Hi, we keep getting asked for a plain electric carrier on rubber tracks: a flat, radio-controlled platform that nurseries, small farms and machinery hirers can load by hand. I'd like it in our catalogue at about 5,000 US dollars, 120 a year. We're a small sheet-metal and welding shop with two welders and no money for press tools or moulds, so please draw it for that.

It has to carry 300 kg spread over the deck, and up to half of that may come down on one corner while people load it. The flat area should be at least 0.9 x 1.35 m and no higher than 450 mm. It must go through a 1.2 m gate, fit a 1.7 m van floor and weigh less than the 500 kg our customers' tail lifts take. It needs 50 mm of clear ground under the belly. Walking pace is right, 2.5 to 4 km/h. Fully loaded it should climb and hold on a 15 degree bank, and turn on the spot on concrete. Expect gravel, stones in the tracks, kerbs, rain and splashes, but no pressure washing.

Keep it at 48 V with 3 kW of drive, to match the rest of our range. I want an hour of steady driving with a full load on the level, then an overnight charge through an ordinary 230 V appliance lead (the C13 kind). It must not be able to drive off while plugged in. The emergency stop has to work without any software, and if the machine dies in a field, two people with a rope and another vehicle must be able to get it home.

The designer's answer:

**What the ground and the load ask**

I allow 400 kg for the machine, so 700 kg laden, or 6.87 kN. On a 15 degree bank, with a rolling resistance of a tenth of the weight, the tracks must pull 6.87 × (0.259 + 0.097) = 2.4 kN. Turning on the spot is harder. With 780 mm of track on the ground, 760 mm between track centres and a friction of 1 on dry concrete, the scrub takes 6.87 × 780 / 4 / 760 = 1.76 kN a track, and rolling adds 0.34 kN. These two cases size the drives. The corner load sizes the deck's frame, and a stone caught in a track sizes the tensioners.

**A hull between the tracks, a deck over everything**

I could put the batteries and motors on a flat frame above the tracks, but the tracks already reach 305 mm and a battery is 170 mm tall, so the deck would pass 450 mm. I hang a closed hull between the tracks instead and lay the deck over both. The deck is 1,000 x 1,500 mm with its top at 380 mm, and its frame clears the tracks by 42 mm. The hull is one U of 3 mm sheet, 490 mm wide, which leaves 20 mm to each track.

The track beams could bolt straight to the hull's walls, but 3 mm sheet is a poor place for a kerb's blow. Two 50 x 50 x 4 tubes in S355 run through both walls and carry the beams on 20 mm end plates. If one idler stands on a kerb with half the laden weight, the front tube takes 5.7 kN at 135 mm from the wall: 767 N m, or 78 MPa.

The deck frame is 30 mm square tube, with one 60 x 30 bar under the seam. A 150 kg load set down hard on a corner counts as 3 kN, 232 mm outside the rail on the hull's wall, so 696 N m. Tube with a 2 mm wall would see 373 MPa. The two end rims therefore have 3 mm walls in S355 and see 284 MPa beside the rails. Behind them the rail takes 4.6 kN at 34 mm, about 83 MPa, so 2 mm S235 is enough there. The rest of the frame has the same wall.

A one-piece deck sheet would weigh 35 kg and would have to come off whole for every job on a drive or a battery. I split it at 1,050 mm. The rear sheet weighs 25 kg without its three ribs and uncovers drives and batteries; the front one has a hatch over the electrics.

**Drives that fit in half a hull**

A motor with its brake is 250 mm long, and half the hull's inside is 242 mm, so motors in line with the sprockets do not fit. Planetary hub drives would, but they cost more, and at 5,000 dollars for the whole machine that decides. I lay two 1.5 kW, 48 V motors lengthwise on 20:1 worm reducers. Each gives 9.5 × 20 × 0.8 = 152 N m, taken as 150, and 400 N m at peak. A 15-tooth sprocket on 48 mm pitch has a radius of 114.6 mm, so the two tracks pull 2.6 kN at rated torque. At 75 rpm they run at 3.2 km/h.

The reducer rides on the shaft, and a torque arm with a rubber bush holds it: 400 N m over 272 mm is 1.5 kN. This way a welded hull need not line up a gearbox. The 35 mm shaft, in 42CrMo4, turns in two self-aligning flange bearings. With the outer one on the hull's outside wall, the sprocket would hang 116 mm out. I put it on a plate welded to the track beam, and the overhang drops to 46 mm. A jammed stone can load the sprocket with 9.8 kN, so the shaft sees 451 N m, or 107 MPa in bending.

A 20:1 worm cannot be trusted to hold a slope, so each motor has an 8 N m spring-applied brake. Even without friction's help, two of them hold 2 × 8 × 20 / 0.1146 = 2.8 kN, against 1.8 kN on the bank.

**Stones in the track**

Each beam is a 5 mm channel, open downward, with four fixed rollers that carry 0.86 kN each. At walking pace I leave suspension out. The idler sits in a fork behind a die spring of 316 N/mm, preloaded by 16 mm. It gives way at 5.1 kN and reaches 9.8 kN after 15 mm, which frees about 30 mm of track. An M20 screw shifts the whole set 40 mm back for fitting a track and 30 mm forward for wear.

**What a small welding shop can make**

At 120 a year without press tools, nearly everything is laser-cut plate in four thicknesses (3, 5, 10 and 20 mm), bent sheet or sawn tube. Threads and dowel holes that must line up are drilled in jigs, some of them after welding. Rollers, axles, shafts and hubs are turned. The sprocket is laser-cut from 20 mm C45. Only the idler is cast: from bar it would start at 21 kg to end at about 4. Its foundry pattern is tooling too, and that cost is still to be put to the buyer. Tracks, reducers, motors, brakes, bearings and switchgear are bought.

**Power, stop and charging**

Lithium would save weight, but the 500 kg limit doesn't need that, and lead costs less. Four sealed 12 V, 45 Ah lead blocks give 2.16 kWh. Steady driving takes 0.69 kN × 0.9 m/s = 620 W at the tracks, about 900 W from the batteries, so 2.4 hours on the label. I count on half of that from lead at this rate.

The stop button's contacts lie in the supply of the driver's enable, the contactor and both brakes, so no software is involved. The charger is on board behind a C14 inlet, and while mains is present its relay closes an interlock on the control board, which blocks driving. With the lead in a dead socket that relay stays idle, so a shutter of 3 mm sheet covers the inlet while the machine drives. It sits on a rotary switch in series with the stop button's contacts, and turning it down to let a plug in opens the switch. Both motors are inside the hull, so no cable crosses a moving joint; the bundles run in grommets along the walls. The rear panel's leads have service loops, so it can lie face down behind the hull with everything connected.

**Building and opening it**

Hull and deck frame are welded and coated as one. The drives go in from above and the shafts are pushed in from outside. The beams locate on dowels, and the outer bearings are bolted only after they have found their place on the shafts. Sprockets and tracks follow, then electrics, batteries, panel and deck.

**Check against the brief**

- 300 kg spread: met, 2 kPa, or about 25 MPa in the hatch's sheet over its 390 mm span. Beside the hull the 3 mm sheet will not take all of it on one small foot, nor half of it set down hard; the corner bays need ribs.
- Half the load on a corner: met at rest, but not shown, with no margin at the front, once the load is doubled for shock. The rear rim sees 284 MPa; the front rim sees about 350 at the holes for the hatch's screws, 74 mm inward of the rails' middles, and S355 yields at 355. The front rim needs a thicker wall.
- Flat area and height: height met, 380 mm. The deck is 1,000 x 1,500 mm, but the hatch stands 5 mm proud and its screw heads reach 389 mm, so only the rear 1,072 mm are flat, but for screw heads 4 mm high: missed, unless the hatch is sunk or the buyer accepts the step.
- Gate and van: met, 1,000 mm wide and 1,500 mm long, or 1,518 mm with the idlers fully forward.
- Mass: met, 400 kg by the sum of the parts. The first machine gets weighed.
- Belly: met, 64 mm under the rear panel.
- Speed: met, 3.2 km/h.
- 15 degrees: met on brakes, 2.8 kN against 1.8. Not shown on torque: 2.4 kN needed against 2.6 rated rests on assumed rolling resistance and worm efficiency, both to be measured; softer ground would draw on the peak torque. Grip is to be tested.
- Turning on the spot: short turns only, and not yet shown for heat. It takes about 240 N m a sprocket, over the rated 150 and under the peak 400. A full turn lasts 2π × 0.38 / 0.9 = 2.7 s; the makers of motors and reducers must confirm that.
- 48 V and 3 kW: met, four 12 V batteries and two 1.5 kW motors.
- One hour's driving: about 1.2 hours by estimate, to be tested.
- Overnight charge: met, 45 Ah at 6 A is 7.5 hours plus the final taper.
- Stop without software: met by the wiring for the button on the machine. A stop from the hand transmitter would pass through software; it needs a receiver with a relay in the same circuit.
- No driving on mains: met by the shutter, in a live socket or a dead one. Closed, it stands 42 - 10 - 2 = 30 mm from the deck's rear edge and the inlet's face 39, and no plug's grip fits into those 9 mm. A plug in the inlet stops the shutter after 22 of its 90 degrees, and the switch closes only past 45. The control board also has to act on the charger's relay, which is to be tested.
- Stones and kerbs: to be tested. At peak torque in reverse the track pulls the idler with 2 × 3.5 = 7 kN, so it recoils about 6 mm.
- Rain and splashes: to be tested. The deck sheets bow between their few screws, so the seam may weep; a gasket leads that water out past the rails.
- Recovery: missed, and to be tested. There are two tow eyes and hand releases on the brakes, but the rear panel must come off first, and the rope has to drag worms and motors round. With both releases latched on a bank, no brake keeps the machine from running into people or the towing vehicle. One cord, led out of the hull, must work both releases without their latches, so that the brakes close when the second person lets go; its pull, how the two handles share it and its way past the rear panel's service loops have to be worked out.
- Price: not costed. Lead batteries, worm reducers and the absence of dies serve it, but parts and shop hours have to be priced before release.

I have yet to draw the corner bays' ribs, the front rim's thicker wall, the brakes' cord and, unless the buyer accepts the step, a sunk hatch into the model below. These hold up the model's release.

design.py (build123d, millimetres) builds the pieces and their assembly, and ends with product, the parts list, where each made piece names the folder of its shop programs. Its other words: bodies: what moves as one, the first standing still; joins: how the copies of a body hold; joints: a tree, each at 0 in the pose drawn; stops: copies that meet at the end of a range; couples: gears, screws, belts and cables; rolls: how it runs on the floor; springs: their two ends; cables: drawn only; order: each copy with the way it comes from, and how far; show: about six seconds of the product at work; along: threaded on before the wire is fixed; carries: the load of its use; yearly: how many are made in a year; spec: the ratings, loads, sizes and flows of such a product; drives: what moves each axis; tools: tool points with their payload; tolerances: datums, sizes and fits that matter, by piece. Part 1 of 3:

FILE: design.py
"""Battery-electric rubber-tracked chassis platform. x to the right, y forward from the deck's rear edge, z up from the floor."""

import math
from functools import cache

from build123d import *


SIDES = (-1, 1)
THIN, MEDIUM, THICK, HEAVY = 3, 5, 10, 20  # the four plate thicknesses
CLEAR = {3: 3.4, 4: 4.5, 5: 5.5, 6: 6.6, 8: 9, 10: 11, 12: 13.5}  # ISO 273 medium
COARSE = {3: 0.5, 4: 0.7, 5: 0.8, 6: 1, 8: 1.25, 10: 1.5, 12: 1.75, 20: 2.5}
LEAD_IN = 1

# Deck
DECK_W, DECK_L, DECK_Z, DECK_CORNER = 1000, 1500, 380, 5
SEAM_Y, SEAM_GAP, SEAM_SCREW = 1050, 2, 16
TUBE, TUBE_WALL, TUBE_R, RIM_INSET = 30, 2, 3, 3
SEAM_BAR_W = 60
END_RIM_WALL, END_RIM_R = 3, 4.5  # the end rims carry the deck's corners
FRAME_TOP = DECK_Z - THIN
FRAME_Z, FRAME_UNDER = FRAME_TOP - TUBE / 2, FRAME_TOP - TUBE
RIM_Y = RIM_INSET + TUBE / 2
RIM_X = DECK_W / 2 - RIM_Y
END_RIM_L, SIDE_RIM_L = DECK_W - 2 * (RIM_INSET + THIN), DECK_L - 2 * (RIM_INSET + TUBE)
RAIL_X = 235
CROSS_BAR_Y = 620
OUTRIGGER_YS = (320, CROSS_BAR_Y, SEAM_Y)
CROSS_BAR_L, OUTRIGGER_L = 2 * RAIL_X - TUBE, RIM_X - RAIL_X - TUBE
HATCH_W, HATCH_YS, HATCH_SCREW_X, HATCH_SCREW_Y = 356, (1072, 1496), 161, 1092
OPENING_W, OPENING_YS = 290, (1110, 1430)
GASKET_SQUEEZED, SPACER = 2, (10.5, 20)  # hatch, panel and seam seat on washers inside their gaskets
RAIL_Z, GASKET_W = FRAME_Z - GASKET_SQUEEZED, 12  # rails, sills and seam bar lie lower than the rim, under the deck's gasket
RAIL_TOP, HULL_TOP = RAIL_Z + TUBE / 2, RAIL_Z - TUBE / 2
STRIP_L, STRIP_W, STRIP_X = 1400, 10, RAIL_X + 7  # the decks bear on a strip along each rail, outside the gasket
SILL_YS = (RIM_Y + TUBE, DECK_L - RIM_Y - TUBE)
DECK_RIB_YS, DECK_RIB_L = (240, 430, 830), CROSS_BAR_L - 2 * THIN  # they lift off with the deck and leave drives and batteries open
DECK_HOLE = 10  # wide, for the welded frame's scatter
SIDE_SCREW_YS = (CROSS_BAR_Y, SEAM_Y - SEAM_SCREW, SEAM_Y + SEAM_SCREW)
REAR_SCREW_XS, FRONT_SCREW_XS = (-RIM_X, 0, RIM_X), (-RIM_X, -HATCH_SCREW_X, HATCH_SCREW_X, RIM_X)
SEAM_BAR_SCREW = (0, SEAM_Y - SEAM_SCREW)
SEAM_SPACERS = [(80 * k, SEAM_Y + s * SEAM_SCREW) for k in range(-2, 3) for s in SIDES]  # both decks' edges bear on these
MAIN_SCREWS = [*((x, RIM_Y) for x in REAR_SCREW_XS), *((s * RIM_X, y) for y in SIDE_SCREW_YS[:2] for s in SIDES), SEAM_BAR_SCREW]
FRONT_SCREWS = [(s * RIM_X, y) for y in (SIDE_SCREW_YS[2], DECK_L - RIM_Y) for s in SIDES]
HATCH_SCREWS = [(s * HATCH_SCREW_X, y) for y in (HATCH_SCREW_Y, DECK_L - RIM_Y) for s in SIDES]
RIVET_NUT_HOLE, RIVET_NUT_HEAD = 11, 13  # M8, closed end, countersunk flush

# Hull and rear panel
PANEL_W, PANEL_Y, PANEL_Z, PANEL_CORNER = 506, 42, 64, 6
PANEL_SCREW_EDGE = 14
PANEL_SCREWS = [(x, z) for z in (PANEL_Z + PANEL_SCREW_EDGE, HULL_TOP - PANEL_SCREW_EDGE) for x in (-235, 0, 235)]
HULL_W, HULL_Z, HULL_YS = 490, 66, (PANEL_Y + THIN + GASKET_SQUEEZED + MEDIUM, 1450)
FLOOR_Z, WALL_X = HULL_Z + THIN, HULL_W / 2 - THIN
BOW_Y, BOW_RAKE = 1370, 45  # the bow lies inside the tracks' outline, so that they meet a kerb first
BOW_Z = FLOOR_Z + THIN + (HULL_YS[1] - BOW_Y) * math.tan(math.radians(BOW_RAKE))
REAR_OPENING = (440, 220)
DRAIN_D, DRAIN_YS = 8, (160, 1250)  # for condensed water
VENT_D, VENTS = 50, [(700, 180), (890, 310)]  # in both walls: 15 cm2 low and 15 cm2 high, for the 12 that EN 62485 asks of these batteries
TOW_EYE, TOW_EYE_AT = (50, 100, 22), (1472, 290)  # height, length behind the hole, hole
STOP_Z, STOP_HEAD, STOP_RISE, STOP_COLLAR, STOP_TRAVEL = 298, 50, 38, 40, 5
STOP_FLUTES = 12
STOP_HOLE = 22.5  # IEC 60947-5-1: 22.3 to 22.7
METER_Z, METER_FACE, METER_CUT = 222, (53, 29), (49, 25)
INLET_Z, INLET_CUT, INLET_SCREWS = 178, (27.5, 20), 40  # IEC 60320 C14
SHUTTER_AT, SHUTTER_BEZEL, SHUTTER_SEAT, SHUTTER_SQUARE = (-56, INLET_Z), 10, 2, 6  # the inlet's shutter turns on a switch beside it
SHUTTER = [(-16, -14), (70, -14), (70, 26), (29, 26), (29, 38), (-16, 38)]  # about the spindle; the ear meets a plug before the switch can close
ANTENNA_AT, ANTENNA_HOLE = (150, 290), 12.5
ISOLATOR, ISOLATOR_AT, ISOLATOR_HOLE, ISOLATOR_SCREWS, ISOLATOR_STUDS = (70, 70, 45), (-70, 300), 56, (56, 56), 36  # its key is outside, under the deck's overhang
PANEL_EARTH, HULL_EARTH, LUG_REACH, LUG_RISE = (45, 150), (80, 328), 17, 3.5
STOP_LOOP_YS, STOP_LOOP_Z = (110, 150), 195  # service loops: the rear panel lies face down behind the hull with its leads on
MAINS_LOOP_YS, MAINS_LOOP_ZS, MAINS_LOOP_ASIDE = (100, 160), (95, 160), 15  # one turn, midway between the shafts' ends
EARTH_LOOP_Y, EARTH_LOOP_Z = 78, 100  # it comes taut after the mains lead
MEMBER, MEMBER_WALL, MEMBER_R, MEMBER_YS, MEMBER_Z = 50, 4, 6, (500, 1010), 126  # cross members
MEMBER_PLAY = 1

# Tracks: 230 x 48 x 64. Heights are measured outward from the steel cord.
TRACK_X, TRACK_W, PITCH, LINKS = 380, 230, 48, 64
LUG_TOP, BELT_OUT, BELT_IN = 28, 9, 10
BELT_EDGE, BELT_BEVEL = 3, 20  # the belt thins to its edges
ROLLER_PATH = 55  # half the flat that the rollers run on
HORN_XS, HORN_H = (15, 25), 18
WINDOW_W, WINDOW_OUT, WINDOW_IN = 28, 20, 34
LUG_ROOT = [(11, -28), (48, -28), (114, 6), (114, 48), (44, 28), (11, 28)]
LUG_CROWN = [(20, -14), (44, -14), (108, 19), (108, 35), (40, 14), (20, 14)]
LUG_SHOULDER, RIB_XS = (48, 17), (34, 48, 62, 76, 90)
LUG_BLEND, LUG_BLEND_H = (-6, -6, 0, 0, 6, 6), 16  # how far each corner of the root flares into the belt, and from what height

# Sprockets and drives
TEETH, SPROCKET_Y, AXIS_Z = 15, 170, 162
PITCH_R = TEETH * PITCH / math.tau
ROOT_R = PITCH_R - BELT_IN
TOOTH = [(0, 15), (8, 11.5), (16, 4.5)]  # height over the root, half width
SPROCKET_PCD, SPROCKET_BORE, SPROCKET_WINDOWS = 88, 60.2, (152, 30)
HUB_D, HUB_L, HUB_FLANGE_D = 59.9, 90, 112
SHAFT_D, SHAFT_INNER_D, SHAFT_COLLAR_D, SHAFT_COLLAR_L, SHAFT_PLAY, SHAFT_CONE = 35, 28, 42, 16, 0.02, 10
SHAFT_TAIL, SHAFT_CLIP = 6, (26.6, 1.6, 1.5)  # DIN 471: groove diameter and width, ring thickness
SLEEVE_FLOAT = 0.8  # end room of the reducer's hollow shaft between shoulder and circlip
KEYS = {19: (6, 6, 3.5, 2.8), 28: (8, 7, 4, 3.3), 35: (10, 8, 5, 3.3)}  # DIN 6885 A: width, height, depth in the shaft and in the hub
HUB_KEY_L, REDUCER_KEY_L = 80, 100
END_WASHER_D = 50
END_TAP_DEPTH, END_DRILL_DEPTH = 26, 32  # M12 in the ends of shafts and axles
DRIVE_PLATE, DRIVE_BOLTS, SHAFT_HOLE = (196, 148), (156, 108), 50
RATIO, WORM_RISE, REDUCER_W, REDUCER_SLEEVE_L, REDUCER_SPIGOT, REDUCER_PCD, REDUCER_NOSE = 20, 75, 112, 120, 95, 115, 112  # size 075 worm reducer
REDUCER_X = 124  # the reducer rides on the shaft, and only its torque arm ties it to the hull
ARM_X, ARM_PIN_Y, ARM_HEAD_D, ARM_EYE_D, TORQUE_LUG_H = REDUCER_X + REDUCER_W / 2, 440, 140, 46, 36
TORQUE_BUSH, TORQUE_SLEEVE = (25, 16), (10.2, 14, 20)
TORQUE_LUG_X = ARM_X + (THICK + TORQUE_SLEEVE[2]) / 2
MOTOR_FRAME, MOTOR_L, MOTOR_SPIGOT, MOTOR_PCD, MOTOR_SHAFT, MOTOR_FLANGE = 110, 200, 95, 130, 19, 12  # 110 frame
BRAKE_D, BRAKE_L, BRAKE_PCD = 103, 49.8, 90
RELEASE_AT, RELEASE_REACH, RELEASE_SWING = 35, 105, 12  # the brake's hand release
MOTOR_Y, MOTOR_Z = SPROCKET_Y + REDUCER_NOSE, AXIS_Z + WORM_RISE

# Flange bearing UCF207, two to a shaft
UCF_A = 117  # side of the flange
UCF_W = 90  # hub diameter at the flange
UCF_E = 92  # bolt spacing
UCF_HOLE = 14  # bolt hole
UCF_G = 16  # flange thickness
UCF_HUB = 34  # height of the housing
UCF_I = 19  # height of the bearing's middle
UCF_BORE = 35  # shaft diameter
UCF_SEAT = 72  # ball seat of the insert
UCF_B = 42.9  # inner ring's length
UCF_SHORT = 17.5  # inner ring from the middle to its short end
UCF_BO = 20  # insert's outer ring width
UCF_RIM = 46.1  # inner ring's outside
UCF_GRUB = 8  # two grub screws, 120 degrees apart
UCF_KEY = 4  # hexagon key for them
UCF_END = 7  # grub screws from the long end
UCF_RING = (UCF_I - UCF_SHORT, UCF_I - UCF_SHORT + UCF_B)  # the inner ring's two ends

# Track beams, rollers and idlers
BEAM_W, BEAM_ZS, BEAM_YS, BEAM_BEND_R = 130, (68, 206), (300, 1400), 6
BEAM_NOSE = (1210, 128)  # the lower edge rises from this y to this z at the front
BEAM_X = TRACK_X - BEAM_W / 2  # inner cheek's face
END_PLATE, END_PLATE_Z, BEAM_BOLTS, ACCESS_D = (120, 90), 112, (88, 48), 28
DOWEL, DOWEL_AT, DOWEL_GRIP, DOWEL_PLAY, DOWEL_SLOT = (10, 24), (20, -26), 0.015, 0.2, 14  # one in each end plate sets the beam, and with it the shaft's outer bearing
BEARING_PLATE_LAP, BEARING_PLATE_TAIL = 80, 70
ROLLER_D, ROLLER_W, ROLLER_WAIST_D, ROLLER_WAIST_W = 100, 104, 60, 54
ROLLER_YS = [370 + 260 * k for k in range(4)]
ROLLER_Z = LUG_TOP + BELT_IN + ROLLER_D / 2
IDLER_RIM_W, IDLER_RIM_T, IDLER_WEB, IDLER_HUB_D, IDLER_HUB_W, IDLER_DRAFT = 24, 12, 10, 72, 78, 2
B6204, B6205 = (20, 47, 14, 28.6), (25, 52, 15, 33.6)  # ISO 15: bore, outside, width; inner ring's rim
IDLER_NOSE, RIM_CHAMFER = (68, 20), 2
ROLLER_CLIP, IDLER_CLIP = (49.5, 1.85, 1.75), (55, 2.15, 2)  # DIN 472: groove diameter and width, ring thickness
ROLLER_SEAT, IDLER_SEAT = 27, 12  # from the wheel's middle to each bearing
SEAL_W, AXLE_SHOULDER, BORE_SHOULDER = 7, 5, 6
SEAT_GRIP, AXLE_PLAY, END_FLOAT = 0.02, 0.02, 0.2  # the turning outer rings are tight (N7); the standing inner rings slide on the axle
ROLLER_AXLE_L = BEAM_W - 2 * MEDIUM - 0.4
SPRING, SPRING_FREE, SPRING_FITTED, RECOIL = (50, 25), 127, 111, 15  # ISO 10243, 316 N/mm: the idler gives way at 5.1 kN and has 9.8 kN at the end
SPRING_POCKET, SPRING_BOSS_D, TIE_BOLT_X, TIE_BOLT_L, SEAT_WING_H = (51, 4), 62, 34, 150, 20
SPRING_GAP = SPRING_FITTED - 2 * SPRING_POCKET[1]
FORK_W, FORK_H, FORK_BLOCK_BACK, GUIDE_BACK = BEAM_W - 2 * MEDIUM - 2, 40, 133, 150  # back: from the axle
FORK_L = FORK_BLOCK_BACK + SPRING_GAP - RECOIL  # the arms' tails stop the recoil on the spring seat
IDLER_AXLE_L = FORK_W - 2 * THICK - 0.2
BUSH_D, BUSH_L, BUSH_FLANGE_D, BUSH_FLANGE_T, SLOT_W = 24, 7, 36, 3, 24.5
TENSION = (-40, 30)  # 80 of slack to fit a track, 60 of take-up for wear
SCREW_D, SCREW_HEX, SCREW_HEX_L, SCREW_L, SCREW_RELIEF = 20, 30, 16, 122, (16.4, 6)
STUD_L, DRIVE_HEX, DRIVE_HEX_L, LOCKNUT = 34, 14, 18, (30, 18)
BULKHEAD_HOLE, BEAM_WALL_Z, BEAM_WALL_YS, HORN_NOTCH = 20.6, 80, (BEAM_YS[0] + MEDIUM, MEMBER_YS[0]), (60, 15)
BULKHEAD_Y = MEMBER_YS[1] + THICK / 2  # the face that the tension screw bears on
RATCHET_YS, RATCHET_ZS = (915, 1000), (112, 183)  # window in the outer cheek, for a ratchet on the screw's end and a spanner on its nut
SLIDE_L, SLIDE_W, SLIDE_H, SLIDE_Y, SLIDE_RAMP, SLIDE_SCREWS, SLIDE_PILOT = 400, 25, 60, 760, 35, 60, (5, 26)

# Batteries and electrics
BATTERY, BATTERY_GAPS, BATTERY_Y, BATTERY_POST = (197, 165, 170), (0.2, 20.4), 794, (75, 60)
TRAY_LIP, CLAMP, CLAMP_BOLT_X, DIVIDER, DIVIDER_L = 25, (300, 90, 22), 100, 20, 300
PAD, PAD_SQUEEZED = (300, 16), 4.5  # foam inside the tray's lips takes up the cases' scatter
TRAY = [2 * size + gap + 2 * (PAD_SQUEEZED + THIN) for size, gap in zip(BATTERY, BATTERY_GAPS)]
BATTERY_Z = FLOOR_Z + 2 * THIN
BATTERY_TOP = BATTERY_Z + BATTERY[2]
HANGER_YS, HANGER, HANGER_HOLE, GROMMET_BORE, HARNESS_Z = (570, 1005), (58, 72), 40, 32, 305
HARNESS_X = WALL_X - HANGER[0] / 2
PLATE, PLATE_Y, BEARER_TOP, PLATE_SCREWS = (410, 340), 1260, 190, (380, 310)
PLATE_Z = BEARER_TOP + THIN
CLINCH_HOLE, FOOT_T, TERMINAL_L = 6.4, 4, 10
CHARGER_Y, CHARGER_SCREWS, CHARGER_RAIL = 345, (90, 216), (120, 20, 10)
BOX, BOX_AT, LID_SCREWS, BOSS_H, GLAND_Z, GLAND = (110, 140, 56), (130, 1205), (96, 126), 8, 43, (15, 14)
UNITS = {  # middle of the foot, body, mounting holes
    "Motor driver": ((-75, 1330, PLATE_Z), (200, 130, 55), [(x, y) for x in (-108, 108) for y in (-50, 50)]),
    "Main fuse": ((-88, 1177, PLATE_Z), (36, 84, 22), [(0, -50), (0, 50)]),
    "Contactor": ((-38, 1160, PLATE_Z), (50, 50, 55), [(0, -33), (0, 33)]),
    "Precharge resistor": ((-20, 1228, PLATE_Z), (50, 16, 16), [(-33, 0), (33, 0)]),
    "Fuse block": ((20, 1165, PLATE_Z), (44, 56, 30), [(0, -36), (0, 36)]),
    "Converter": ((150, 1365, PLATE_Z), (74, 74, 32), [(-45, 0), (45, 0)]),
    "Radio receiver": ((68, 1355, PLATE_Z), (30, 50, 18), [(0, -33), (0, 33)]),
    "Control box": ((*BOX_AT, PLATE_Z), BOX, [(x, y) for x in (-63, 63) for y in (-50, 50)]),
    "Charger": ((0, CHARGER_Y, FLOOR_Z + CHARGER_RAIL[2]), (120, 200, 70), [(a * CHARGER_SCREWS[0] / 2, b * CHARGER_SCREWS[1] / 2) for a in SIDES for b in SIDES]),
}
PLATE_UNITS = [name for name in UNITS if name != "Charger"]
UNIT_SCREWS = [(at[0] + x, at[1] + y) for at, _, mounts in map(UNITS.get, PLATE_UNITS) for x, y in mounts]
BOARD, BOARD_HOLES, BOARD_T = (80, 90), (70, 80), 1.6
BOARD_Z, BOARD_R, SOCKET_H = PLATE_Z + FOOT_T + BOSS_H, 3, 7
SOCKETS = {"supply": (20, 37), "receiver": (1, 37), "driver": (-19.25, 37), "stop": (20, -37), "interlock": (1, -37), "contactor": (-20.5, -37), "left brake": (32, -6), "right brake": (32, -22)}
LEADS = {"supply": 5, "receiver": 4, "driver": 5, "stop": 4, "interlock": 4, "contactor": 5, "left brake": 4, "right brake": 4}  # the cable of each socket

LOW = (Align.CENTER, Align.CENTER, Align.MIN)
HIGH = (Align.CENTER, Align.CENTER, Align.MAX)


def grid(dx, dy):
    return [(a * dx / 2, b * dy / 2) for a in SIDES for b in SIDES]


def ring_of(pcd, count, start=0):
    return [(pcd / 2 * math.cos(math.radians(start + 360 * k / count)), pcd / 2 * math.sin(math.radians(start + 360 * k / count))) for k in range(count)]


def cord_line(idler_y):
    """The track's cord round sprocket, outer rollers and idler, from the top of the sprocket rearward: (centre, radius, outward angle, length, curved)."""
    wheels = [(Vector(SPROCKET_Y, AXIS_Z), PITCH_R), *((Vector(y, ROLLER_Z), ROLLER_D / 2 + BELT_IN) for y in (ROLLER_YS[0], ROLLER_YS[-1])), (Vector(idler_y, AXIS_Z), PITCH_R)]
    pairs = list(zip(wheels, wheels[1:] + wheels[:1]))
    ways = [math.atan2(b.Y - a.Y, b.X - a.X) - math.acos((r - s) / (b - a).length) for (a, r), (b, s) in pairs]
    runs = []
    for k, ((a, r), (b, s)) in enumerate(pairs):
        runs.append((a, r, ways[k - 1], r * ((ways[k] - ways[k - 1]) % math.tau), True))
        runs.append((a, r, ways[k], math.sqrt((b - a).length ** 2 - (r - s) ** 2), False))
    return runs


IDLER_Y = DECK_L - SPROCKET_Y
for _ in range(4):  # the idler stands where the track is taut
    IDLER_Y += (LINKS * PITCH - sum(run[3] for run in cord_line(IDLER_Y))) / 2
FORK_BLOCK_Y = IDLER_Y - FORK_BLOCK_BACK
SEAT_Y = FORK_BLOCK_Y - SPRING_GAP - HEAVY
SHAFT_X = REDUCER_X - REDUCER_SLEEVE_L / 2 - SHAFT_TAIL
HUB_X = BEAM_X + UCF_RING[1]
HUB_FLANGE_T = TRACK_X - HEAVY / 2 - HUB_X
SHAFT_GROOVE, SHAFT_STEP, SHAFT_SHOULDER = SHAFT_TAIL - SLEEVE_FLOAT - SHAFT_CLIP[2], SHAFT_TAIL + REDUCER_SLEEVE_L, BEAM_X + UCF_RING[0] - SHAFT_X  # from the inner end
SHAFT_L = HUB_X + HUB_L - 1 - SHAFT_X
SHAFT_KEYS = [(REDUCER_X - SHAFT_X, REDUCER_KEY_L, SHAFT_INNER_D), (HUB_X - SHAFT_X + HUB_L / 2 - 1, HUB_KEY_L, SHAFT_D)]  # middle, length, seat


# ---------------------------------------------------------------- shapes that several pieces share

def holes(places, d):
    """Round holes in the sketch in hand."""
    with Locations(*places):
        Circle(d / 2, mode=Mode.SUBTRACT)


def turned(outline):
    """A solid of revolution about z from (diameter, z) points."""
    with BuildPart() as piece:
        with BuildSketch(Plane.XZ):
            Polygon(*[(d / 2, z) for d, z in outline], align=None)
        revolve(axis=Axis.Z)
    return piece.part


def tube(length, width=TUBE, height=TUBE, wall=TUBE_WALL, radius=TUBE_R, nuts=()):
    """Hollow section along x, with countersunk holes for rivet nuts in its top."""
    with BuildPart() as piece:
        with BuildSketch(Plane.YZ):
            RectangleRounded(width, height, radius)
            RectangleRounded(width - 2 * wall, height - 2 * wall, radius - wall, mode=Mode.SUBTRACT)
        extrude(amount=length / 2, both=True)
        for x, y in nuts:
            with Locations((x, y, height / 2)):
                CounterSinkHole(RIVET_NUT_HOLE / 2, RIVET_NUT_HEAD / 2, depth=2 * wall, counter_sink_angle=90)
    return piece.part


def channel(width, height, t, radius):
    """Section of a bent U that stands on its web."""
    with BuildSketch() as section:
        RectangleRounded(width, 4 * height, radius + t, align=(Align.CENTER, Align.MIN))
        with Locations((0, t)):
            RectangleRounded(width - 2 * t, 3 * height, radius, align=(Align.CENTER, Align.MIN), mode=Mode.SUBTRACT)
        Rectangle(2 * width, 2 * height, mode=Mode.INTERSECT)
    return section.sketch


def hexagon(across, height, at=0):
    """A hexagon with chamfered corners, from z = at upward."""
    with BuildPart() as piece:
        with BuildSketch(Plane.XY.offset(at)):
            RegularPolygon(across / 2, 6, major_radius=False)
        extrude(amount=height)
        rise = 0.06 * across
        add(turned([(0, at), (1.2 * across, at), (1.2 * across, at + height - rise), (0.99 * across, at + height), (0, at + height)]), mode=Mode.INTERSECT)
    return piece.part


# ---------------------------------------------------------------- deck

def make_main_deck():
    with BuildPart() as deck:
        with BuildSketch():
            RectangleRounded(DECK_W, SEAM_Y - SEAM_GAP / 2, DECK_CORNER, align=(Align.CENTER, Align.MIN))
            holes(MAIN_SCREWS, DECK_HOLE)
        extrude(amount=THIN)
    return deck.part


def hatch_opening():
    with Locations((0, sum(OPENING_YS) / 2)):
        RectangleRounded(OPENING_W, OPENING_YS[1] - OPENING_YS[0], 15, mode=Mode.SUBTRACT)


def make_front_deck():
    with BuildPart() as deck:
        with BuildSketch():
            with Locations((0, DECK_L)):
                RectangleRounded(DECK_W, DECK_L - SEAM_Y - SEAM_GAP / 2, DECK_CORNER, align=(Align.CENTER, Align.MAX))
            hatch_opening()
            holes(FRONT_SCREWS + HATCH_SCREWS[2:], DECK_HOLE)
        extrude(amount=THIN)
        with Locations(*[(x, y, THIN) for x, y in HATCH_SCREWS[:2]]):
            CounterSinkHole(RIVET_NUT_HOLE / 2, RIVET_NUT_HEAD / 2, counter_sink_angle=90)
    return deck.part


def make_hatch():
    with BuildPart() as hatch:
        with BuildSketch():
            with Locations((0, sum(HATCH_YS) / 2)):
                RectangleRounded(HATCH_W, HATCH_YS[1] - HATCH_YS[0], DECK_CORNER)
            holes(HATCH_SCREWS, DECK_HOLE)
        extrude(amount=THIN)
    return hatch.part


def make_hatch_gasket():
    with BuildPart() as gasket:
        with BuildSketch():
            with Locations((0, sum(HATCH_YS) / 2)):
                RectangleRounded(HATCH_W - 2, HATCH_YS[1] - HATCH_YS[0] - 2, DECK_CORNER)
            hatch_opening()
            holes(HATCH_SCREWS, SPACER[1] + 0.5)
        extrude(amount=THIN)  # drawn free; the hatch squeezes it by a third
    return gasket.part


def make_deck_gasket():
    """Round the hull's top, and under the seam, whose water it leads out past the rails."""
    seam = [SEAM_Y + s * (SEAM_BAR_W / 2 - TUBE_R) for s in SIDES]
    with BuildPart() as gasket:
        with BuildSketch():
            with Locations((0, DECK_L / 2)):
                RectangleRounded(2 * RAIL_X, SILL_YS[1] - SILL_YS[0] + GASKET_W, 5)
            for rear, front in ((SILL_YS[0] + GASKET_W / 2, seam[0]), (seam[1], SILL_YS[1] - GASKET_W / 2)):
                with Locations((0, (rear + front) / 2)):
                    RectangleRounded(2 * (RAIL_X - GASKET_W), front - rear, 5, mode=Mode.SUBTRACT)
            holes(SEAM_SPACERS, SPACER[1] + 0.5)
        extrude(amount=THIN)  # drawn free; the decks squeeze it by a third
    return gasket.part


def make_deck_rib():
    return tube(DECK_RIB_L)


REAR_RIM_NUTS = [(x, 0) for x in REAR_SCREW_XS]
FRONT_RIM_NUTS = [(x, 0) for x in FRONT_SCREW_XS]
SIDE_RIM_NUTS = [(y - DECK_L / 2, 0) for y in SIDE_SCREW_YS]
SEAM_BAR_NUTS = [(0, -SEAM_SCREW)]
BEARER_NUTS = [(s * PLATE_SCREWS[0] / 2, 0) for s in SIDES]
BEARER_L, MEMBER_L = 2 * WALL_X, 2 * (BEAM_X - HEAVY)


def make_rear_rim():
    return tube(END_RIM_L, wall=END_RIM_WALL, radius=END_RIM_R, nuts=REAR_RIM_NUTS)


def make_front_rim():
    return tube(END_RIM_L, wall=END_RIM_WALL, radius=END_RIM_R, nuts=FRONT_RIM_NUTS)


def make_side_rim():
    return tube(SIDE_RIM_L, nuts=SIDE_RIM_NUTS)


def make_deck_rail():
    return tube(SIDE_RIM_L)


def make_rail_strip():
    with BuildPart() as strip:
        Box(STRIP_L, STRIP_W, GASKET_SQUEEZED)
    return strip.part


def make_cross_bar():
    return tube(CROSS_BAR_L)


def make_seam_bar():
    return tube(CROSS_BAR_L, SEAM_BAR_W, nuts=SEAM_BAR_NUTS)


def make_outrigger():
    return tube(OUTRIGGER_L)


def make_rim_cap():
    with BuildPart() as cap:
        with BuildSketch():
            RectangleRounded(TUBE, TUBE, END_RIM_R)
        extrude(amount=THIN)
    return cap.part


# ---------------------------------------------------------------- hull

def make_hull_tub():
    with BuildPart() as tub:
        extrude(Plane.XZ.offset(-HULL_YS[1]) * channel(HULL_W, HULL_TOP - HULL_Z, THIN, THIN), amount=HULL_YS[1] - HULL_YS[0])
        with BuildSketch(Plane.YZ):
            Polygon((BOW_Y, 0), (HULL_YS[1], 0), (HULL_YS[1], BOW_Z - HULL_Z), (BOW_Y, 2 * THIN), align=None)
            with Locations((SPROCKET_Y, AXIS_Z - HULL_Z)):
                Circle(SHAFT_HOLE / 2)
                with Locations(*grid(*DRIVE_BOLTS)):
                    Circle(CLEAR[10] / 2)
                with Locations(*grid(UCF_E, UCF_E)):
                    Circle(UCF_HOLE / 2)  # for the tips of the bearing's bolts
            with Locations(*[(y, MEMBER_Z - HULL_Z - MEMBER_PLAY / 2) for y in MEMBER_YS]):
                RectangleRounded(MEMBER + MEMBER_PLAY, MEMBER + MEMBER_PLAY, MEMBER_R)  # the walls rest on the tubes
            with Locations(*[(y, z - HULL_Z) for y, z in VENTS]):
                Circle(VENT_D / 2)
        extrude(amount=HULL_W, both=True, mode=Mode.SUBTRACT)
        with Locations(*[(0, y, THIN) for y in DRAIN_YS]):
            Hole(DRAIN_D / 2, THIN)
    return tub.part


def rear_ring(inset):
    """The outline of the hull's rear end, round its opening, in the sketch in hand."""
    with Locations((0, (PANEL_Z + HULL_TOP) / 2)):
        RectangleRounded(PANEL_W - 2 * inset, HULL_TOP - PANEL_Z - 2 * inset, PANEL_CORNER)
        RectangleRounded(*REAR_OPENING, 15, mode=Mode.SUBTRACT)


def make_rear_frame():
    """Closes the tub's end and takes the panel's screws."""
    with BuildPart() as frame:
        with BuildSketch():
            rear_ring(0)
            holes(PANEL_SCREWS, 5)  # M5
        extrude(amount=MEDIUM)
    return frame.part


def make_panel_gasket():
    with BuildPart() as gasket:
        with BuildSketch():
            rear_ring(1)
            holes(PANEL_SCREWS, SPACER[1] + 0.5)
        extrude(amount=THIN)  # drawn free; the panel squeezes it by a third
    return gasket.part


def make_front_wall():
    """Stands between the tub's walls; its lower part is raked back to the floor."""
    rake = math.radians(BOW_RAKE)
    foot, knee = Vector(FLOOR_Z, (BOW_Z - FLOOR_Z) / math.tan(rake)), (BOW_Z + THIN * math.tan(math.pi / 4 - rake / 2), THIN)
    with BuildPart() as wall:
        with BuildSketch(Plane.YZ) as section:
            Polygon((HULL_TOP, 0), (HULL_TOP, THIN), knee, foot + Vector(math.cos(rake), math.sin(rake)) * THIN, foot, (BOW_Z, 0), align=None)
            for corner, radius in (((BOW_Z, 0), 2 * THIN), (knee, THIN)):
                fillet(section.vertices().sort_by_distance(corner)[0], radius)
        extrude(amount=WALL_X, both=True)
        chamfer(wall.edges().filter_by(lambda e: abs(e.length - THIN) < 0.01).group_by(Axis.Y)[0], 2 * THIN)  # clear of the tub's bends
        with Locations((*ANTENNA_AT, THIN)):
            Hole(ANTENNA_HOLE / 2)
        with Locations((*ISOLATOR_AT, THIN)):
            Hole(ISOLATOR_HOLE / 2)
            with Locations(*grid(*ISOLATOR_SCREWS)):
                Hole(CLEAR[5] / 2)
    return wall.part


def eye_plate(height, length, hole):
    """A strap with one round end, about its hole."""
    with BuildPart() as plate:
        with BuildSketch():
            Circle(height / 2)
            Rectangle(length, height, align=(Align.MAX, Align.CENTER))
            Circle(hole / 2, mode=Mode.SUBTRACT)
        extrude(amount=THICK)
    return plate.part


def make_tow_eye():
    return eye_plate(*TOW_EYE)


def make_torque_lug():
    return eye_plate(TORQUE_LUG_H, MEMBER_YS[0] - MEMBER / 2 - ARM_PIN_Y, 10)  # M10


def make_charger_rail():
    with BuildPart() as rail:
        Box(*CHARGER_RAIL)
        with Locations(*[(s * CHARGER_SCREWS[0] / 2, 0) for s in SIDES]):
            Hole(2.5)  # M5
    return rail.part


def make_rear_panel():
    with BuildPart() as panel:
        with BuildSketch():
            with Locations((0, PANEL_Z)):
                RectangleRounded(PANEL_W, HULL_TOP - 1 - PANEL_Z, PANEL_CORNER, align=(Align.CENTER, Align.MIN))
            holes(PANEL_SCREWS, 6)
            holes([(0, STOP_Z), SHUTTER_AT], STOP_HOLE)
            with Locations((0, METER_Z)):
                RectangleRounded(*METER_CUT, 1, mode=Mode.SUBTRACT)
            with Locations((0, INLET_Z)):
                RectangleRounded(*INLET_CUT, 2, mode=Mode.SUBTRACT)
            holes([(s * INLET_SCREWS / 2, INLET_Z) for s in SIDES], CLEAR[3])
        extrude(amount=THIN)
    return panel.part


def make_inlet_shutter():
    """Covers the inlet while the machine may drive; turned down, it lets a plug in."""
    with BuildPart() as shutter:
        with BuildSketch() as outline:
            Polygon(*SHUTTER, align=None)
            fillet(outline.vertices(), 4)
            Rectangle(SHUTTER_SQUARE + 0.2, SHUTTER_SQUARE + 0.2, mode=Mode.SUBTRACT)
        extrude(amount=THIN)
    return shutter.part


def make_cross_member():
    return tube(MEMBER_L, MEMBER, MEMBER, MEMBER_WALL, MEMBER_R)


def make_end_plate():
    with BuildPart() as plate:
        with BuildSketch():
            RectangleRounded(*END_PLATE, 10)
            holes(grid(*BEAM_BOLTS), 12)  # M12
            holes([DOWEL_AT], DOWEL[0])
            holes([(0, MEMBER_Z - END_PLATE_Z)], HEAVY)  # vents the tube
        extrude(amount=HEAVY)
    return plate.part


def make_plate_bearer():
    return tube(BEARER_L, nuts=BEARER_NUTS)


def make_cable_hanger():
    with BuildPart() as hanger:
        with BuildSketch():
            RectangleRounded(*HANGER, 2)
            Circle(HANGER_HOLE / 2, mode=Mode.SUBTRACT)
        extrude(amount=THIN)
    return hanger.part


def make_battery_tray():
    with BuildPart() as tray:
        extrude(Plane.XZ * channel(TRAY[0], TRAY_LIP, THIN, THIN), amount=TRAY[1] / 2 - 4 * THIN, both=True)
        extrude(Plane.YZ * channel(TRAY[1], TRAY_LIP, THIN, THIN), amount=TRAY[0] / 2 - 4 * THIN, both=True)
        with BuildSketch():
            with GridLocations(BATTERY[0] + BATTERY_GAPS[0], BATTERY[1] + BATTERY_GAPS[1], 2, 2):
                RectangleRounded(120, 90, 10)  # welded to the floor through these windows
        extrude(amount=THIN, mode=Mode.SUBTRACT)
    return tray.part


def make_battery_divider():
    with BuildPart() as divider:
        Box(DIVIDER_L, DIVIDER, DIVIDER)
        with Locations(*[(s * CLAMP_BOLT_X, 0) for s in SIDES]):
            Hole(4)  # M8
    return divider.part


def make_battery_mat():
    with BuildPart() as mat:
        with BuildSketch():
            RectangleRounded(TRAY[0] - 4 * THIN - 1, BATTERY[1] - 4 * THIN, 5)
        extrude(amount=THIN)
    return mat.part


def make_battery_pad():
    with BuildPart() as pad:
        with BuildSketch():
            RectangleRounded(*PAD, 3)
        extrude(amount=MEDIUM)  # drawn free; squeezed so lightly that a battery lifts out by hand
    return pad.part


def make_battery_clamp():
    with BuildPart() as clamp:
        extrude(Plane.YZ * channel(CLAMP[1], CLAMP[2], THIN, THIN), amount=CLAMP[0] / 2, both=True)
        with Locations(*[(s * CLAMP_BOLT_X, 0, THIN) for s in SIDES]):
            Hole(CLEAR[8] / 2)
    return clamp.part


def make_electrics_plate():
    with BuildPart() as plate:
        with BuildSketch():
            with Locations((0, PLATE_Y)):
                RectangleRounded(*PLATE, 8)
                holes(grid(*PLATE_SCREWS), DECK_HOLE)
            holes(UNIT_SCREWS, CLINCH_HOLE)
        extrude(amount=THIN)
    return plate.part


def make_control_board():
    with BuildPart() as board:
        with BuildSketch():
            RectangleRounded(*BOARD, BOARD_R)
            holes(grid(*BOARD_HOLES), 3.2)
        extrude(amount=BOARD_T)
    return board.part


# ---------------------------------------------------------------- track beams and tensioners

DOWELS = [(y + DOWEL_AT[0], END_PLATE_Z + DOWEL_AT[1]) for y in MEMBER_YS]
TIE_BOLTS = [(s * TIE_BOLT_X, 0) for s in SIDES]


@cache
def make_right_beam():
    """An upturned channel; its outer cheek (+x) has the ways in for the tools."""
    bolts = [(y + a, END_PLATE_Z + b) for y in MEMBER_YS for a, b in grid(*BEAM_BOLTS)]
    with BuildPart() as beam:
        extrude(Plane((0, BEAM_YS[0], BEAM_ZS[1]), (1, 0, 0), (0, 1, 0)) * channel(BEAM_W, BEAM_ZS[1] - BEAM_ZS[0], MEDIUM, BEAM_BEND_R), amount=BEAM_YS[1] - BEAM_YS[0])
        with BuildSketch(Plane.YZ):
            Polygon((BEAM_NOSE[0], BEAM_ZS[0]), (BEAM_YS[1], BEAM_ZS[0]), (BEAM_YS[1], BEAM_NOSE[1]), align=None)
            with Locations(*[(y, ROLLER_Z) for y in ROLLER_YS]):
                Circle(CLEAR[12] / 2)
            with Locations(*[(IDLER_Y - back + sum(TENSION) / 2, AXIS_Z) for back in (0, GUIDE_BACK)]):
                SlotOverall(TENSION[1] - TENSION[0] + BUSH_D, SLOT_W)
        extrude(amount=BEAM_W, both=True, mode=Mode.SUBTRACT)
        with BuildSketch(Plane.YZ):
            with Locations(*bolts):
                Circle(7)
            with Locations(DOWELS[0]):
                Circle((DOWEL[0] + DOWEL_PLAY) / 2)
            with Locations(DOWELS[1]):
                SlotOverall(DOWEL_SLOT, DOWEL[0] + DOWEL_PLAY)
        extrude(amount=-BEAM_W, mode=Mode.SUBTRACT)
        with BuildSketch(Plane.YZ):
            with Locations(*bolts):
                Circle(ACCESS_D / 2)
            with Locations((sum(RATCHET_YS) / 2, sum(RATCHET_ZS) / 2)):
                RectangleRounded(RATCHET_YS[1] - RATCHET_YS[0], RATCHET_ZS[1] - RATCHET_ZS[0], 10)
        extrude(amount=BEAM_W, mode=Mode.SUBTRACT)
        with BuildSketch(Plane.XY.offset(BEAM_ZS[1])):
            with Locations((0, IDLER_Y + TENSION[0] - ROOT_R)):
                RectangleRounded(IDLER_RIM_W + 16, 3 * ROOT_R, 8, align=(Align.CENTER, Align.MIN))  # the idler rises through here
            with Locations(*[(0, SLIDE_Y + k * SLIDE_SCREWS) for k in (-1, 0, 1)]):
                Circle(3.5)
        extrude(amount=-MEDIUM, mode=Mode.SUBTRACT)
    return beam.part


def make_left_beam():
    return mirror(make_right_beam(), Plane.YZ)


def make_bearing_plate():
    reach, half = BEAM_YS[0] + BEARING_PLATE_LAP - SPROCKET_Y, UCF_A / 2 + 6
    with BuildPart() as plate:
        with BuildSketch() as outline:
            Polygon((-half, -half), (half, -half), (reach, 18 - BEARING_PLATE_TAIL), (reach, 18), (reach - BEARING_PLATE_LAP, 30), (half, half), (-half, half), align=None)
            fillet(outline.vertices(), 10)
            Circle(SHAFT_HOLE / 2, mode=Mode.SUBTRACT)
            holes(grid(UCF_E, UCF_E), 12)  # M12
        extrude(amount=THICK)
    return plate.part


def beam_inside():
    """Outline of a plate across the inside of a beam, about the idler's height. The cheeks are clamped on it for welding."""
    with BuildSketch() as outline:
        with Locations((0, BEAM_WALL_Z - AXIS_Z)):
            Rectangle(BEAM_W - 2 * MEDIUM, BEAM_ZS[1] - MEDIUM - BEAM_WALL_Z, align=(Align.CENTER, Align.MIN))
        chamfer(outline.vertices().group_by(Axis.Y)[-1], BEAM_BEND_R + 2)
        with Locations((0, BEAM_WALL_Z - AXIS_Z)):
            RectangleRounded(HORN_NOTCH[0], 2 * HORN_NOTCH[1], 4, mode=Mode.SUBTRACT)  # the horns pass where a stone lifts the track
    return outline.sketch


def make_beam_wall():
    """Ties the cheeks together at the bearing plate and at the rear cross member."""
    with BuildPart() as wall:
        with BuildSketch():
            add(beam_inside())
        extrude(amount=MEDIUM)
    return wall.part


def make_bulkhead():
    with BuildPart() as bulkhead:
        with BuildSketch():
            add(beam_inside())
            Circle(BULKHEAD_HOLE / 2, mode=Mode.SUBTRACT)
        extrude(amount=THICK)
    return bulkhead.part


def make_fork_arm():
    with BuildPart() as arm:
        with BuildSketch():
            Circle(FORK_H / 2)
            Rectangle(FORK_L, FORK_H, align=(Align.MAX, Align.CENTER))
            Circle(CLEAR[12] / 2, mode=Mode.SUBTRACT)
            holes([(-GUIDE_BACK, 0)], 12)  # M12
        extrude(amount=THICK / 2, both=True)
    return arm.part


def spring_pocket():
    """Seats the recoil spring in the top of the plate in hand."""
    with Locations((0, 0, HEAVY)):
        Hole(SPRING_POCKET[0] / 2, SPRING_POCKET[1])


def make_fork_block():
    with BuildPart() as block:
        with BuildSketch():
            Rectangle(FORK_W - 2 * THICK, FORK_H)
            Circle(SPRING_BOSS_D / 2)
            holes(TIE_BOLTS, 10)  # M10
        extrude(amount=HEAVY)
        spring_pocket()
    return block.part


def make_spring_seat():
    """The tension screw's nut. Two tie bolts slide in it and hold the spring loaded; its wings run between the cheeks, above the beam's bolts."""
    with BuildPart() as seat:
        with BuildSketch():
            RectangleRounded(FORK_W - 2 * THICK - 6, FORK_H, 3)
            RectangleRounded(FORK_W, SEAT_WING_H, 2)
            Circle(SPRING_BOSS_D / 2)
            holes(TIE_BOLTS, CLEAR[10])
            holes([(0, 0)], SCREW_D)  # M20
        extrude(amount=HEAVY)
        spring_pocket()
    return seat.part


def make_guide_bush():
    with BuildPart() as bush:
        Cylinder(BUSH_D / 2, BUSH_L, align=LOW)
        with Locations((0, 0, BUSH_L)):
            Cylinder(BUSH_FLANGE_D / 2, BUSH_FLANGE_T, align=LOW)
        chamfer(bush.edges().group_by(Axis.Z)[0] + bush.edges().group_by(Axis.Z)[-1], LEAD_IN / 2)
        Hole(CLEAR[12] / 2)
    return bush.part


def make_tension_screw():
    """Turned from hexagon bar, which stays as its collar. The long thread moves the spring seat; a nut on the short one clamps the screw to the bulkhead, and its end takes a socket."""
    thread_from = SCREW_HEX_L + SCREW_RELIEF[1]
    with BuildPart() as screw:
        with BuildSketch():
            RegularPolygon(SCREW_HEX / 2, 6, major_radius=False)
        extrude(amount=SCREW_HEX_L)
        with Locations((0, 0, SCREW_HEX_L / 2)):
            Cylinder(SCREW_RELIEF[0] / 2, SCREW_HEX_L + 2 * SCREW_RELIEF[1])
        with Locations((0, 0, thread_from)):
            Cylinder(SCREW_D / 2, SCREW_L - thread_from, align=LOW)
        with Locations((0, 0, -SCREW_RELIEF[1])):
            Cylinder(SCREW_D / 2, STUD_L - SCREW_RELIEF[1], align=HIGH)
        chamfer(screw.edges().group_by(Axis.Z)[0] + screw.edges().group_by(Axis.Z)[-1], 1.5)
        with BuildSketch(Plane.XY.offset(-STUD_L)):
            RegularPolygon(DRIVE_HEX / 2, 6, major_radius=False)
        extrude(amount=-DRIVE_HEX_L)
    return screw.part


def make_top_slide():
    ramp = SLIDE_H * math.tan(math.radians(SLIDE_RAMP))
    with BuildPart() as slide:
        with BuildSketch(Plane.XZ):
            Polygon((-SLIDE_L / 2, 0), (SLIDE_L / 2, 0), (SLIDE_L / 2 - ramp, SLIDE_H), (ramp - SLIDE_L / 2, SLIDE_H), align=None)
        extrude(amount=SLIDE_W / 2, both=True)
        with Locations(*[(k * SLIDE_SCREWS, 0) for k in (-1, 0, 1)]):
            add(turned([(0, 0), (SLIDE_PILOT[0], 0), SLIDE_PILOT, (0, SLIDE_PILOT[1] + 0.3 * SLIDE_PILOT[0])]), mode=Mode.SUBTRACT)
    return slide.part


# ---------------------------------------------------------------- wheels

def wheel_bore(width, bearing, seat, clip):
    """What is bored out of a roller or idler: a seat with its shoulder at each end, a circlip groove outside each bearing, and lead-ins."""
    d, groove = bearing[1] - SEAT_GRIP, seat + bearing[2]
    half = [(bearing[1] - BORE_SHOULDER, seat), (d, seat), (d, groove), (clip[0], groove), (clip[0], groove + clip[1]), (d, groove + clip[1]), (d, width / 2 - LEAD_IN), (d + 2 * LEAD_IN, width / 2), (0, width / 2)]
    return turned([(a, -z) for a, z in reversed(half)] + half)


def tapped_end(z, way):
    """A blind M12 hole in the end of the shaft in hand."""
    with Locations(Plane((0, 0, z), z_dir=(0, 0, way))):
        Cylinder(6, END_TAP_DEPTH, align=HIGH, mode=Mode.SUBTRACT)
        Cylinder((12 - COARSE[12]) / 2, END_DRILL_DEPTH, align=HIGH, mode=Mode.SUBTRACT)


def axle(length, bearing, seat):
    with BuildPart() as piece:
        Cylinder((bearing[0] - AXLE_PLAY) / 2, length)
        chamfer(piece.edges().filter_by(GeomType.CIRCLE), LEAD_IN)
        Cylinder((bearing[0] + AXLE_SHOULDER) / 2, 2 * seat - END_FLOAT)
        for way in SIDES:
            tapped_end(way * length / 2, way)
    return piece.part


def make_roller():
    with BuildPart() as roller:
        Cylinder(ROLLER_D / 2, ROLLER_W)
        chamfer(roller.edges().filter_by(GeomType.CIRCLE), RIM_CHAMFER)
        with BuildSketch():
            Circle(ROLLER_D)
            Circle(ROLLER_WAIST_D / 2, mode=Mode.SUBTRACT)
        extrude(amount=ROLLER_WAIST_W / 2, both=True, mode=Mode.SUBTRACT)  # the guide horns pass here
        chamfer(roller.edges().filter_by(GeomType.CIRCLE).filter_by(lambda e: abs(e.radius - ROLLER_D / 2) < 0.01 and abs(e.center().Z) < ROLLER_WAIST_W / 2 + 1), RIM_CHAMFER)
        add(wheel_bore(ROLLER_W, B6204, ROLLER_SEAT, ROLLER_CLIP), mode=Mode.SUBTRACT)
    return roller.part


def make_roller_axle():
    return axle(ROLLER_AXLE_L, B6204, ROLLER_SEAT)


def idler_body(stock=0):
    """Hub, web and rim, drafted from the middle plane, with stock on the tread and on the hub's ends."""
    lean = math.tan(math.radians(IDLER_DRAFT))
    hub, web, rim = IDLER_HUB_W / 2 + stock, IDLER_WEB / 2, IDLER_RIM_W / 2
    inside, tread = ROOT_R - IDLER_RIM_T, ROOT_R + stock
    half = [(tread, rim), (inside + (rim - web) * lean, rim), (inside, web), (IDLER_HUB_D / 2 + (IDLER_HUB_W / 2 - web) * lean, web), (IDLER_HUB_D / 2 - stock * lean, hub), (0, hub)]
    parting = [(tread + rim * lean, 0)] if stock else []
    with BuildPart() as body:
        with BuildSketch(Plane.XZ) as section:
            Polygon(*[(r, -z) for r, z in reversed(half)], *parting, *half, align=None)
            fillet(section.vertices().filter_by(lambda v: abs(abs(v.Y) - web) < 0.01), 4)
            fillet(section.vertices().filter_by(lambda v: abs(abs(v.Y) - rim) < 0.01 and v.X < inside + 1), 2)
        revolve(axis=Axis.Z)
    return body.part


def make_idler():
    with BuildPart() as idler:
        add(idler_body())
        chamfer(idler.edges().filter_by(GeomType.CIRCLE).filter_by(lambda e: abs(e.radius - ROOT_R) < 0.01), RIM_CHAMFER)
        with Locations(*[(0, 0, s * (IDLER_HUB_W - IDLER_NOSE[1]) / 2) for s in SIDES]):
            add(sleeve(IDLER_NOSE[0], 2 * IDLER_HUB_D, IDLER_NOSE[1], -IDLER_NOSE[1] / 2), mode=Mode.SUBTRACT)  # turned true for the chuck
        add(wheel_bore(IDLER_HUB_W, B6205, IDLER_SEAT, IDLER_CLIP), mode=Mode.SUBTRACT)
    return idler.part


def make_idler_axle():
    return axle(IDLER_AXLE_L, B6205, IDLER_SEAT)


# ---------------------------------------------------------------- drive train

SPROCKET_BOLTS = ring_of(SPROCKET_PCD, 6, 30)
REDUCER_SCREWS = ring_of(REDUCER_PCD, 8, 22.5)
MOTOR_SCREWS = ring_of(MOTOR_PCD, 4, 45)
BRAKE_SCREWS = ring_of(BRAKE_PCD, 3, 90)
ARM_EYE = (ARM_PIN_Y - SPROCKET_Y, MEMBER_Z - AXIS_Z)


def make_sprocket():
    with BuildSketch() as tooth:
        with BuildLine():
            flank = [(ROOT_R + h, w) for h, w in TOOTH]
            for s in SIDES:
                ThreePointArc(*[(r, s * w) for r, w in flank])
            Line((flank[-1][0], -flank[-1][1]), flank[-1])
            Polyline((flank[0][0], -flank[0][1]), (ROOT_R - 4, -flank[0][1] - 1), (ROOT_R - 4, flank[0][1] + 1), flank[0])
        make_face()
    with BuildPart() as sprocket:
        with BuildSketch() as outline:
            Circle(ROOT_R)
            with PolarLocations(0, TEETH):
                add(tooth.sketch)
            fillet(outline.vertices().filter_by(lambda v: ROOT_R + 14 < math.hypot(v.X, v.Y)), 2)
            Circle(SPROCKET_BORE / 2, mode=Mode.SUBTRACT)
            holes(SPROCKET_BOLTS, CLEAR[10])
            holes(ring_of(SPROCKET_WINDOWS[0], 6), SPROCKET_WINDOWS[1])
        extrude(amount=HEAVY / 2, both=True)
    return sprocket.part


def keyway(bore, length):
    """Bore and keyway through the hub in hand, about z; the keyway lies toward +x."""
    Cylinder(bore / 2, length, mode=Mode.SUBTRACT)
    Box(bore / 2 + KEYS[bore][3], KEYS[bore][0], length, align=(Align.MIN, Align.CENTER, Align.CENTER), mode=Mode.SUBTRACT)


def make_sprocket_hub():
    with BuildPart() as hub:
        Cylinder(HUB_FLANGE_D / 2, HUB_FLANGE_T, align=LOW)
        Cylinder(HUB_D / 2, HUB_L, align=LOW)
        Hole(SHAFT_D / 2)
        chamfer(hub.edges().group_by(Axis.Z)[0] + hub.edges().group_by(Axis.Z)[-1], LEAD_IN)
        keyway(SHAFT_D, 3 * HUB_L)
        with Locations(*SPROCKET_BOLTS):
            Hole(5)  # M10
    return hub.part


def make_drive_shaft():
    with BuildPart() as shaft:
        Cylinder((SHAFT_INNER_D - SHAFT_PLAY) / 2, SHAFT_STEP, align=LOW)
        with Locations((0, 0, SHAFT_L)):
            Cylinder((SHAFT_D - SHAFT_PLAY) / 2, SHAFT_L - SHAFT_STEP, align=HIGH)
        chamfer(shaft.edges().group_by(Axis.Z)[0] + shaft.edges().group_by(Axis.Z)[-1], LEAD_IN)
        with Locations((0, 0, SHAFT_SHOULDER - SHAFT_COLLAR_L)):
            Cone((SHAFT_D - SHAFT_PLAY) / 2, SHAFT_COLLAR_D / 2, SHAFT_CONE, align=HIGH)
            Cylinder(SHAFT_COLLAR_D / 2, SHAFT_COLLAR_L, align=LOW)
        add(sleeve(SHAFT_CLIP[0], SHAFT_D, SHAFT_CLIP[1], SHAFT_GROOVE), mode=Mode.SUBTRACT)
        for middle, length, seat in SHAFT_KEYS:
            width, height, sunk, _ = KEYS[seat]
            with BuildSketch(Plane.YZ.offset(seat / 2 - sunk)):
                with Locations((0, middle)):
                    SlotOverall(length + 0.2, width, rotation=90)
            extrude(amount=height, mode=Mode.SUBTRACT)
        tapped_end(SHAFT_L, 1)
    return shaft.part


def make_end_washer():
    with BuildPart() as washer:
        Cylinder(END_WASHER_D / 2, THICK, align=LOW)
        Hole(CLEAR[12] / 2)
    return washer.part

def make_drive_plate():
    """Carries the shaft's inner bearing; it is bedded on the hull's wall with sealant."""
    with BuildPart() as plate:
        with BuildSketch():
            RectangleRounded(*DRIVE_PLATE, 15)
            Circle(SHAFT_HOLE / 2, mode=Mode.SUBTRACT)
            holes(grid(UCF_E, UCF_E), 12)  # M12
            holes(grid(*DRIVE_BOLTS), 10)  # M10
        extrude(amount=THICK)
    return plate.part


def make_torque_arm():
    pin = Vector(ARM_EYE)
    flank = math.degrees(math.acos((ARM_HEAD_D - ARM_EYE_D) / 2 / pin.length))
    ways = [pin.normalized().rotate(Axis.Z, s * flank) for s in SIDES]
    with BuildPart() as arm:
        with BuildSketch():
            with BuildLine():
                for way in ways:
                    Line(way * ARM_HEAD_D / 2, pin + way * ARM_EYE_D / 2)
                RadiusArc(*[way * ARM_HEAD_D / 2 for way in ways], -ARM_HEAD_D / 2, short_sagitta=False)
                RadiusArc(*[pin + way * ARM_EYE_D / 2 for way in ways], -ARM_EYE_D / 2)
            make_face()
            Circle(REDUCER_SPIGOT / 2 + 0.15, mode=Mode.SUBTRACT)
            holes(REDUCER_SCREWS, CLEAR[8])
            holes([ARM_EYE], TORQUE_BUSH[0])
        extrude(amount=THICK)
    return arm.part


# ---------------------------------------------------------------- bought: tracks

def on_track(s):
    """The plane on the cord, s along it: x across, z outward."""
    for centre, r, way, length, curved in cord_line(IDLER_Y):
        if s <= length + 1e-3:
            way += s / r * curved
            out = Vector(math.cos(way), math.sin(way))
            at = centre + out * r + Vector(-out.Y, out.X) * s * (not curved)
            return Plane((0, at.X, at.Y), (1, 0, 0), (0, out.X, out.Y))
        s -= length


def track_lug():
    """A half chevron with a blended root, a falling shoulder and lengthwise grooves."""
    fall = LUG_SHOULDER[1] / (TRACK_W / 2 - LUG_SHOULDER[0])
    foot = [(x, y + flare) for (x, y), flare in zip(LUG_ROOT, LUG_BLEND)]
    waist = [Vector(root) + (Vector(crown) - root) * LUG_BLEND_H / LUG_TOP for root, crown in zip(LUG_ROOT, LUG_CROWN)]
    with BuildPart() as lug:
        for height, outline in ((0, LUG_ROOT), (LUG_TOP, LUG_CROWN)):
            with BuildSketch(Plane.XY.offset(height)):
                Polygon(*outline, align=None)
        loft(ruled=True)
        for height, outline in ((0, foot), (LUG_BLEND_H, waist)):
            with BuildSketch(Plane.XY.offset(height)):
                Polygon(*outline, align=None)
                offset(amount=-1, kind=Kind.INTERSECTION)
        loft(ruled=True)
        with BuildSketch(Plane.XZ):
            Polygon((LUG_SHOULDER[0], LUG_TOP), (TRACK_W / 2, LUG_TOP - LUG_SHOULDER[1]), (TRACK_W / 2, LUG_TOP), align=None)
            with Locations(*[(x, LUG_TOP - fall * max(x - LUG_SHOULDER[0], 0)) for x in RIB_XS]):
                Rectangle(2.4, 2.4, rotation=45)
        extrude(amount=2 * PITCH, both=True, mode=Mode.SUBTRACT)
    return lug.part


@cache
def make_right_track():
    with BuildLine() as cord:
        s = 0
        for *_, length, curved in cord_line(IDLER_Y):
            a, m, b = (on_track(s + share * length).origin for share in (0, 0.5, 1))
            ThreePointArc(a, m, b) if curved else Line(a, b)
            s += length
    with BuildPart() as window:
        with BuildSketch(Plane.YZ):
            spread = (WINDOW_IN - WINDOW_OUT) / (BELT_IN + BELT_OUT) / 2
            Polygon(*[(s * (WINDOW_OUT / 2 + spread * (BELT_OUT - h)), h) for s, h in ((-1, BELT_OUT + 1), (-1, -BELT_IN - 4), (1, -BELT_IN - 4), (1, BELT_OUT + 1))], align=None)
        extrude(amount=WINDOW_W / 2, both=True)
    with BuildPart() as horn:
        with Locations(Pos(sum(HORN_XS) / 2, 0, 1 - BELT_IN) * Rot(-90, 0, 0)):
            Wedge(HORN_XS[1] - HORN_XS[0], HORN_H + 1, 24, 2, 7, 8, 17, align=(Align.CENTER, Align.MIN, Align.CENTER))
    lugs, edge = [mirror(track_lug(), Plane.YZ), track_lug()], TRACK_W / 2
    links, cores = ([on_track((k + half) * PITCH) for k in range(LINKS)] for half in (0, 0.5))
    with BuildPart() as belt:
        with BuildSketch(Plane(links[0].origin, (1, 0, 0), -links[0].y_dir)):
            half = [(ROLLER_PATH, -BELT_IN), (edge, -BELT_EDGE), (edge, BELT_EDGE), (edge - BELT_BEVEL, BELT_OUT)]
            Polygon(*half, *[(-x, h) for x, h in reversed(half)], align=None)
        sweep(path=cord.wire())
    windows = [link * window.part for link in links]
    tread = [link * lugs[k % 2] for k, link in enumerate(links)]
    horns = [core * Rot(0, 0, turn) * horn.part for core in cores for turn in (0, 180)]
    tread = [split(lug, Plane.XY) if lug.bounding_box().min.Z < -0.01 else lug for lug in tread]  # the floor presses them flat
    return belt.part + tread + horns - windows


def make_left_track():
    return mirror(make_right_track(), Plane.YZ)  # the same track, laid on one pitch further


# ---------------------------------------------------------------- bought: reducer, motor, brake, bearings

def make_reducer_housing():
    """Output about z, worm along y at x = WORM_RISE."""
    with BuildPart() as housing:
        with BuildSketch():
            with Locations((-86, 0)):
                RectangleRounded(205, 164, 22, align=(Align.MIN, Align.CENTER))
        extrude(amount=45, both=True)
        with BuildSketch(Plane.XY.offset(45), Plane.XY.offset(-41)):
            with Locations((100, 0)):
                with GridLocations(0, 18, 1, 7):
                    Rectangle(40, 9)  # between the cooling ribs
        extrude(amount=-4, mode=Mode.SUBTRACT)
        Cylinder(70, REDUCER_W)
        Cylinder(REDUCER_SPIGOT / 2, REDUCER_W + 6)
        with BuildSketch(Plane.XZ.offset(88)):
            with Locations((WORM_RISE, 0)):
                Circle(36)
        extrude(amount=-88 - REDUCER_NOSE)
        with BuildSketch(Plane.XZ.offset(-REDUCER_NOSE)):
            with Locations((WORM_RISE, 0)):
                RectangleRounded(MOTOR_FRAME, MOTOR_FRAME, 8)
                holes(MOTOR_SCREWS, 8)  # M8
        extrude(amount=14)
        with Locations(Plane((WORM_RISE, REDUCER_NOSE, 0), z_dir=(0, 1, 0))):
            Cylinder(MOTOR_SPIGOT / 2, 4, align=HIGH, mode=Mode.SUBTRACT)
            Cylinder(17.6, REDUCER_NOSE + 69.05, align=HIGH, mode=Mode.SUBTRACT)
            with Locations((0, 0, -54)):
                Cylinder(26.1, 15.1, mode=Mode.SUBTRACT)  # the worm's thrust bearing
        Cylinder(22.6, REDUCER_SLEEVE_L, mode=Mode.SUBTRACT)
        Cylinder(62, 30.1, mode=Mode.SUBTRACT)  # the bronze wheel runs here
        with Locations(*[(x, y, s * (REDUCER_W / 2 - 7)) for x, y in REDUCER_SCREWS for s in SIDES]):
            Cylinder(4, 14, mode=Mode.SUBTRACT)  # M8
        with Locations(Plane((119, -50, 0), z_dir=(1, 0, 0))):
            Cylinder(9, 10, align=LOW)  # breather
    return housing.part


def make_reducer_wheel():
    with BuildPart() as wheel:
        Cylinder(22.5, REDUCER_SLEEVE_L)
        Cylinder(WORM_RISE - 17.5 - 0.5, 30)
        keyway(SHAFT_INNER_D, REDUCER_SLEEVE_L)
    return wheel.part


def make_reducer_worm():
    """About z, with the motor's face at z = 0."""
    with BuildPart() as worm:
        with Locations((0, 0, -6)):
            Cylinder(17.5, REDUCER_NOSE + 63, align=HIGH)
        with Locations((0, 0, -54)):
            Cylinder(26, 15)
        keyway(MOTOR_SHAFT, 84)
    return worm.part
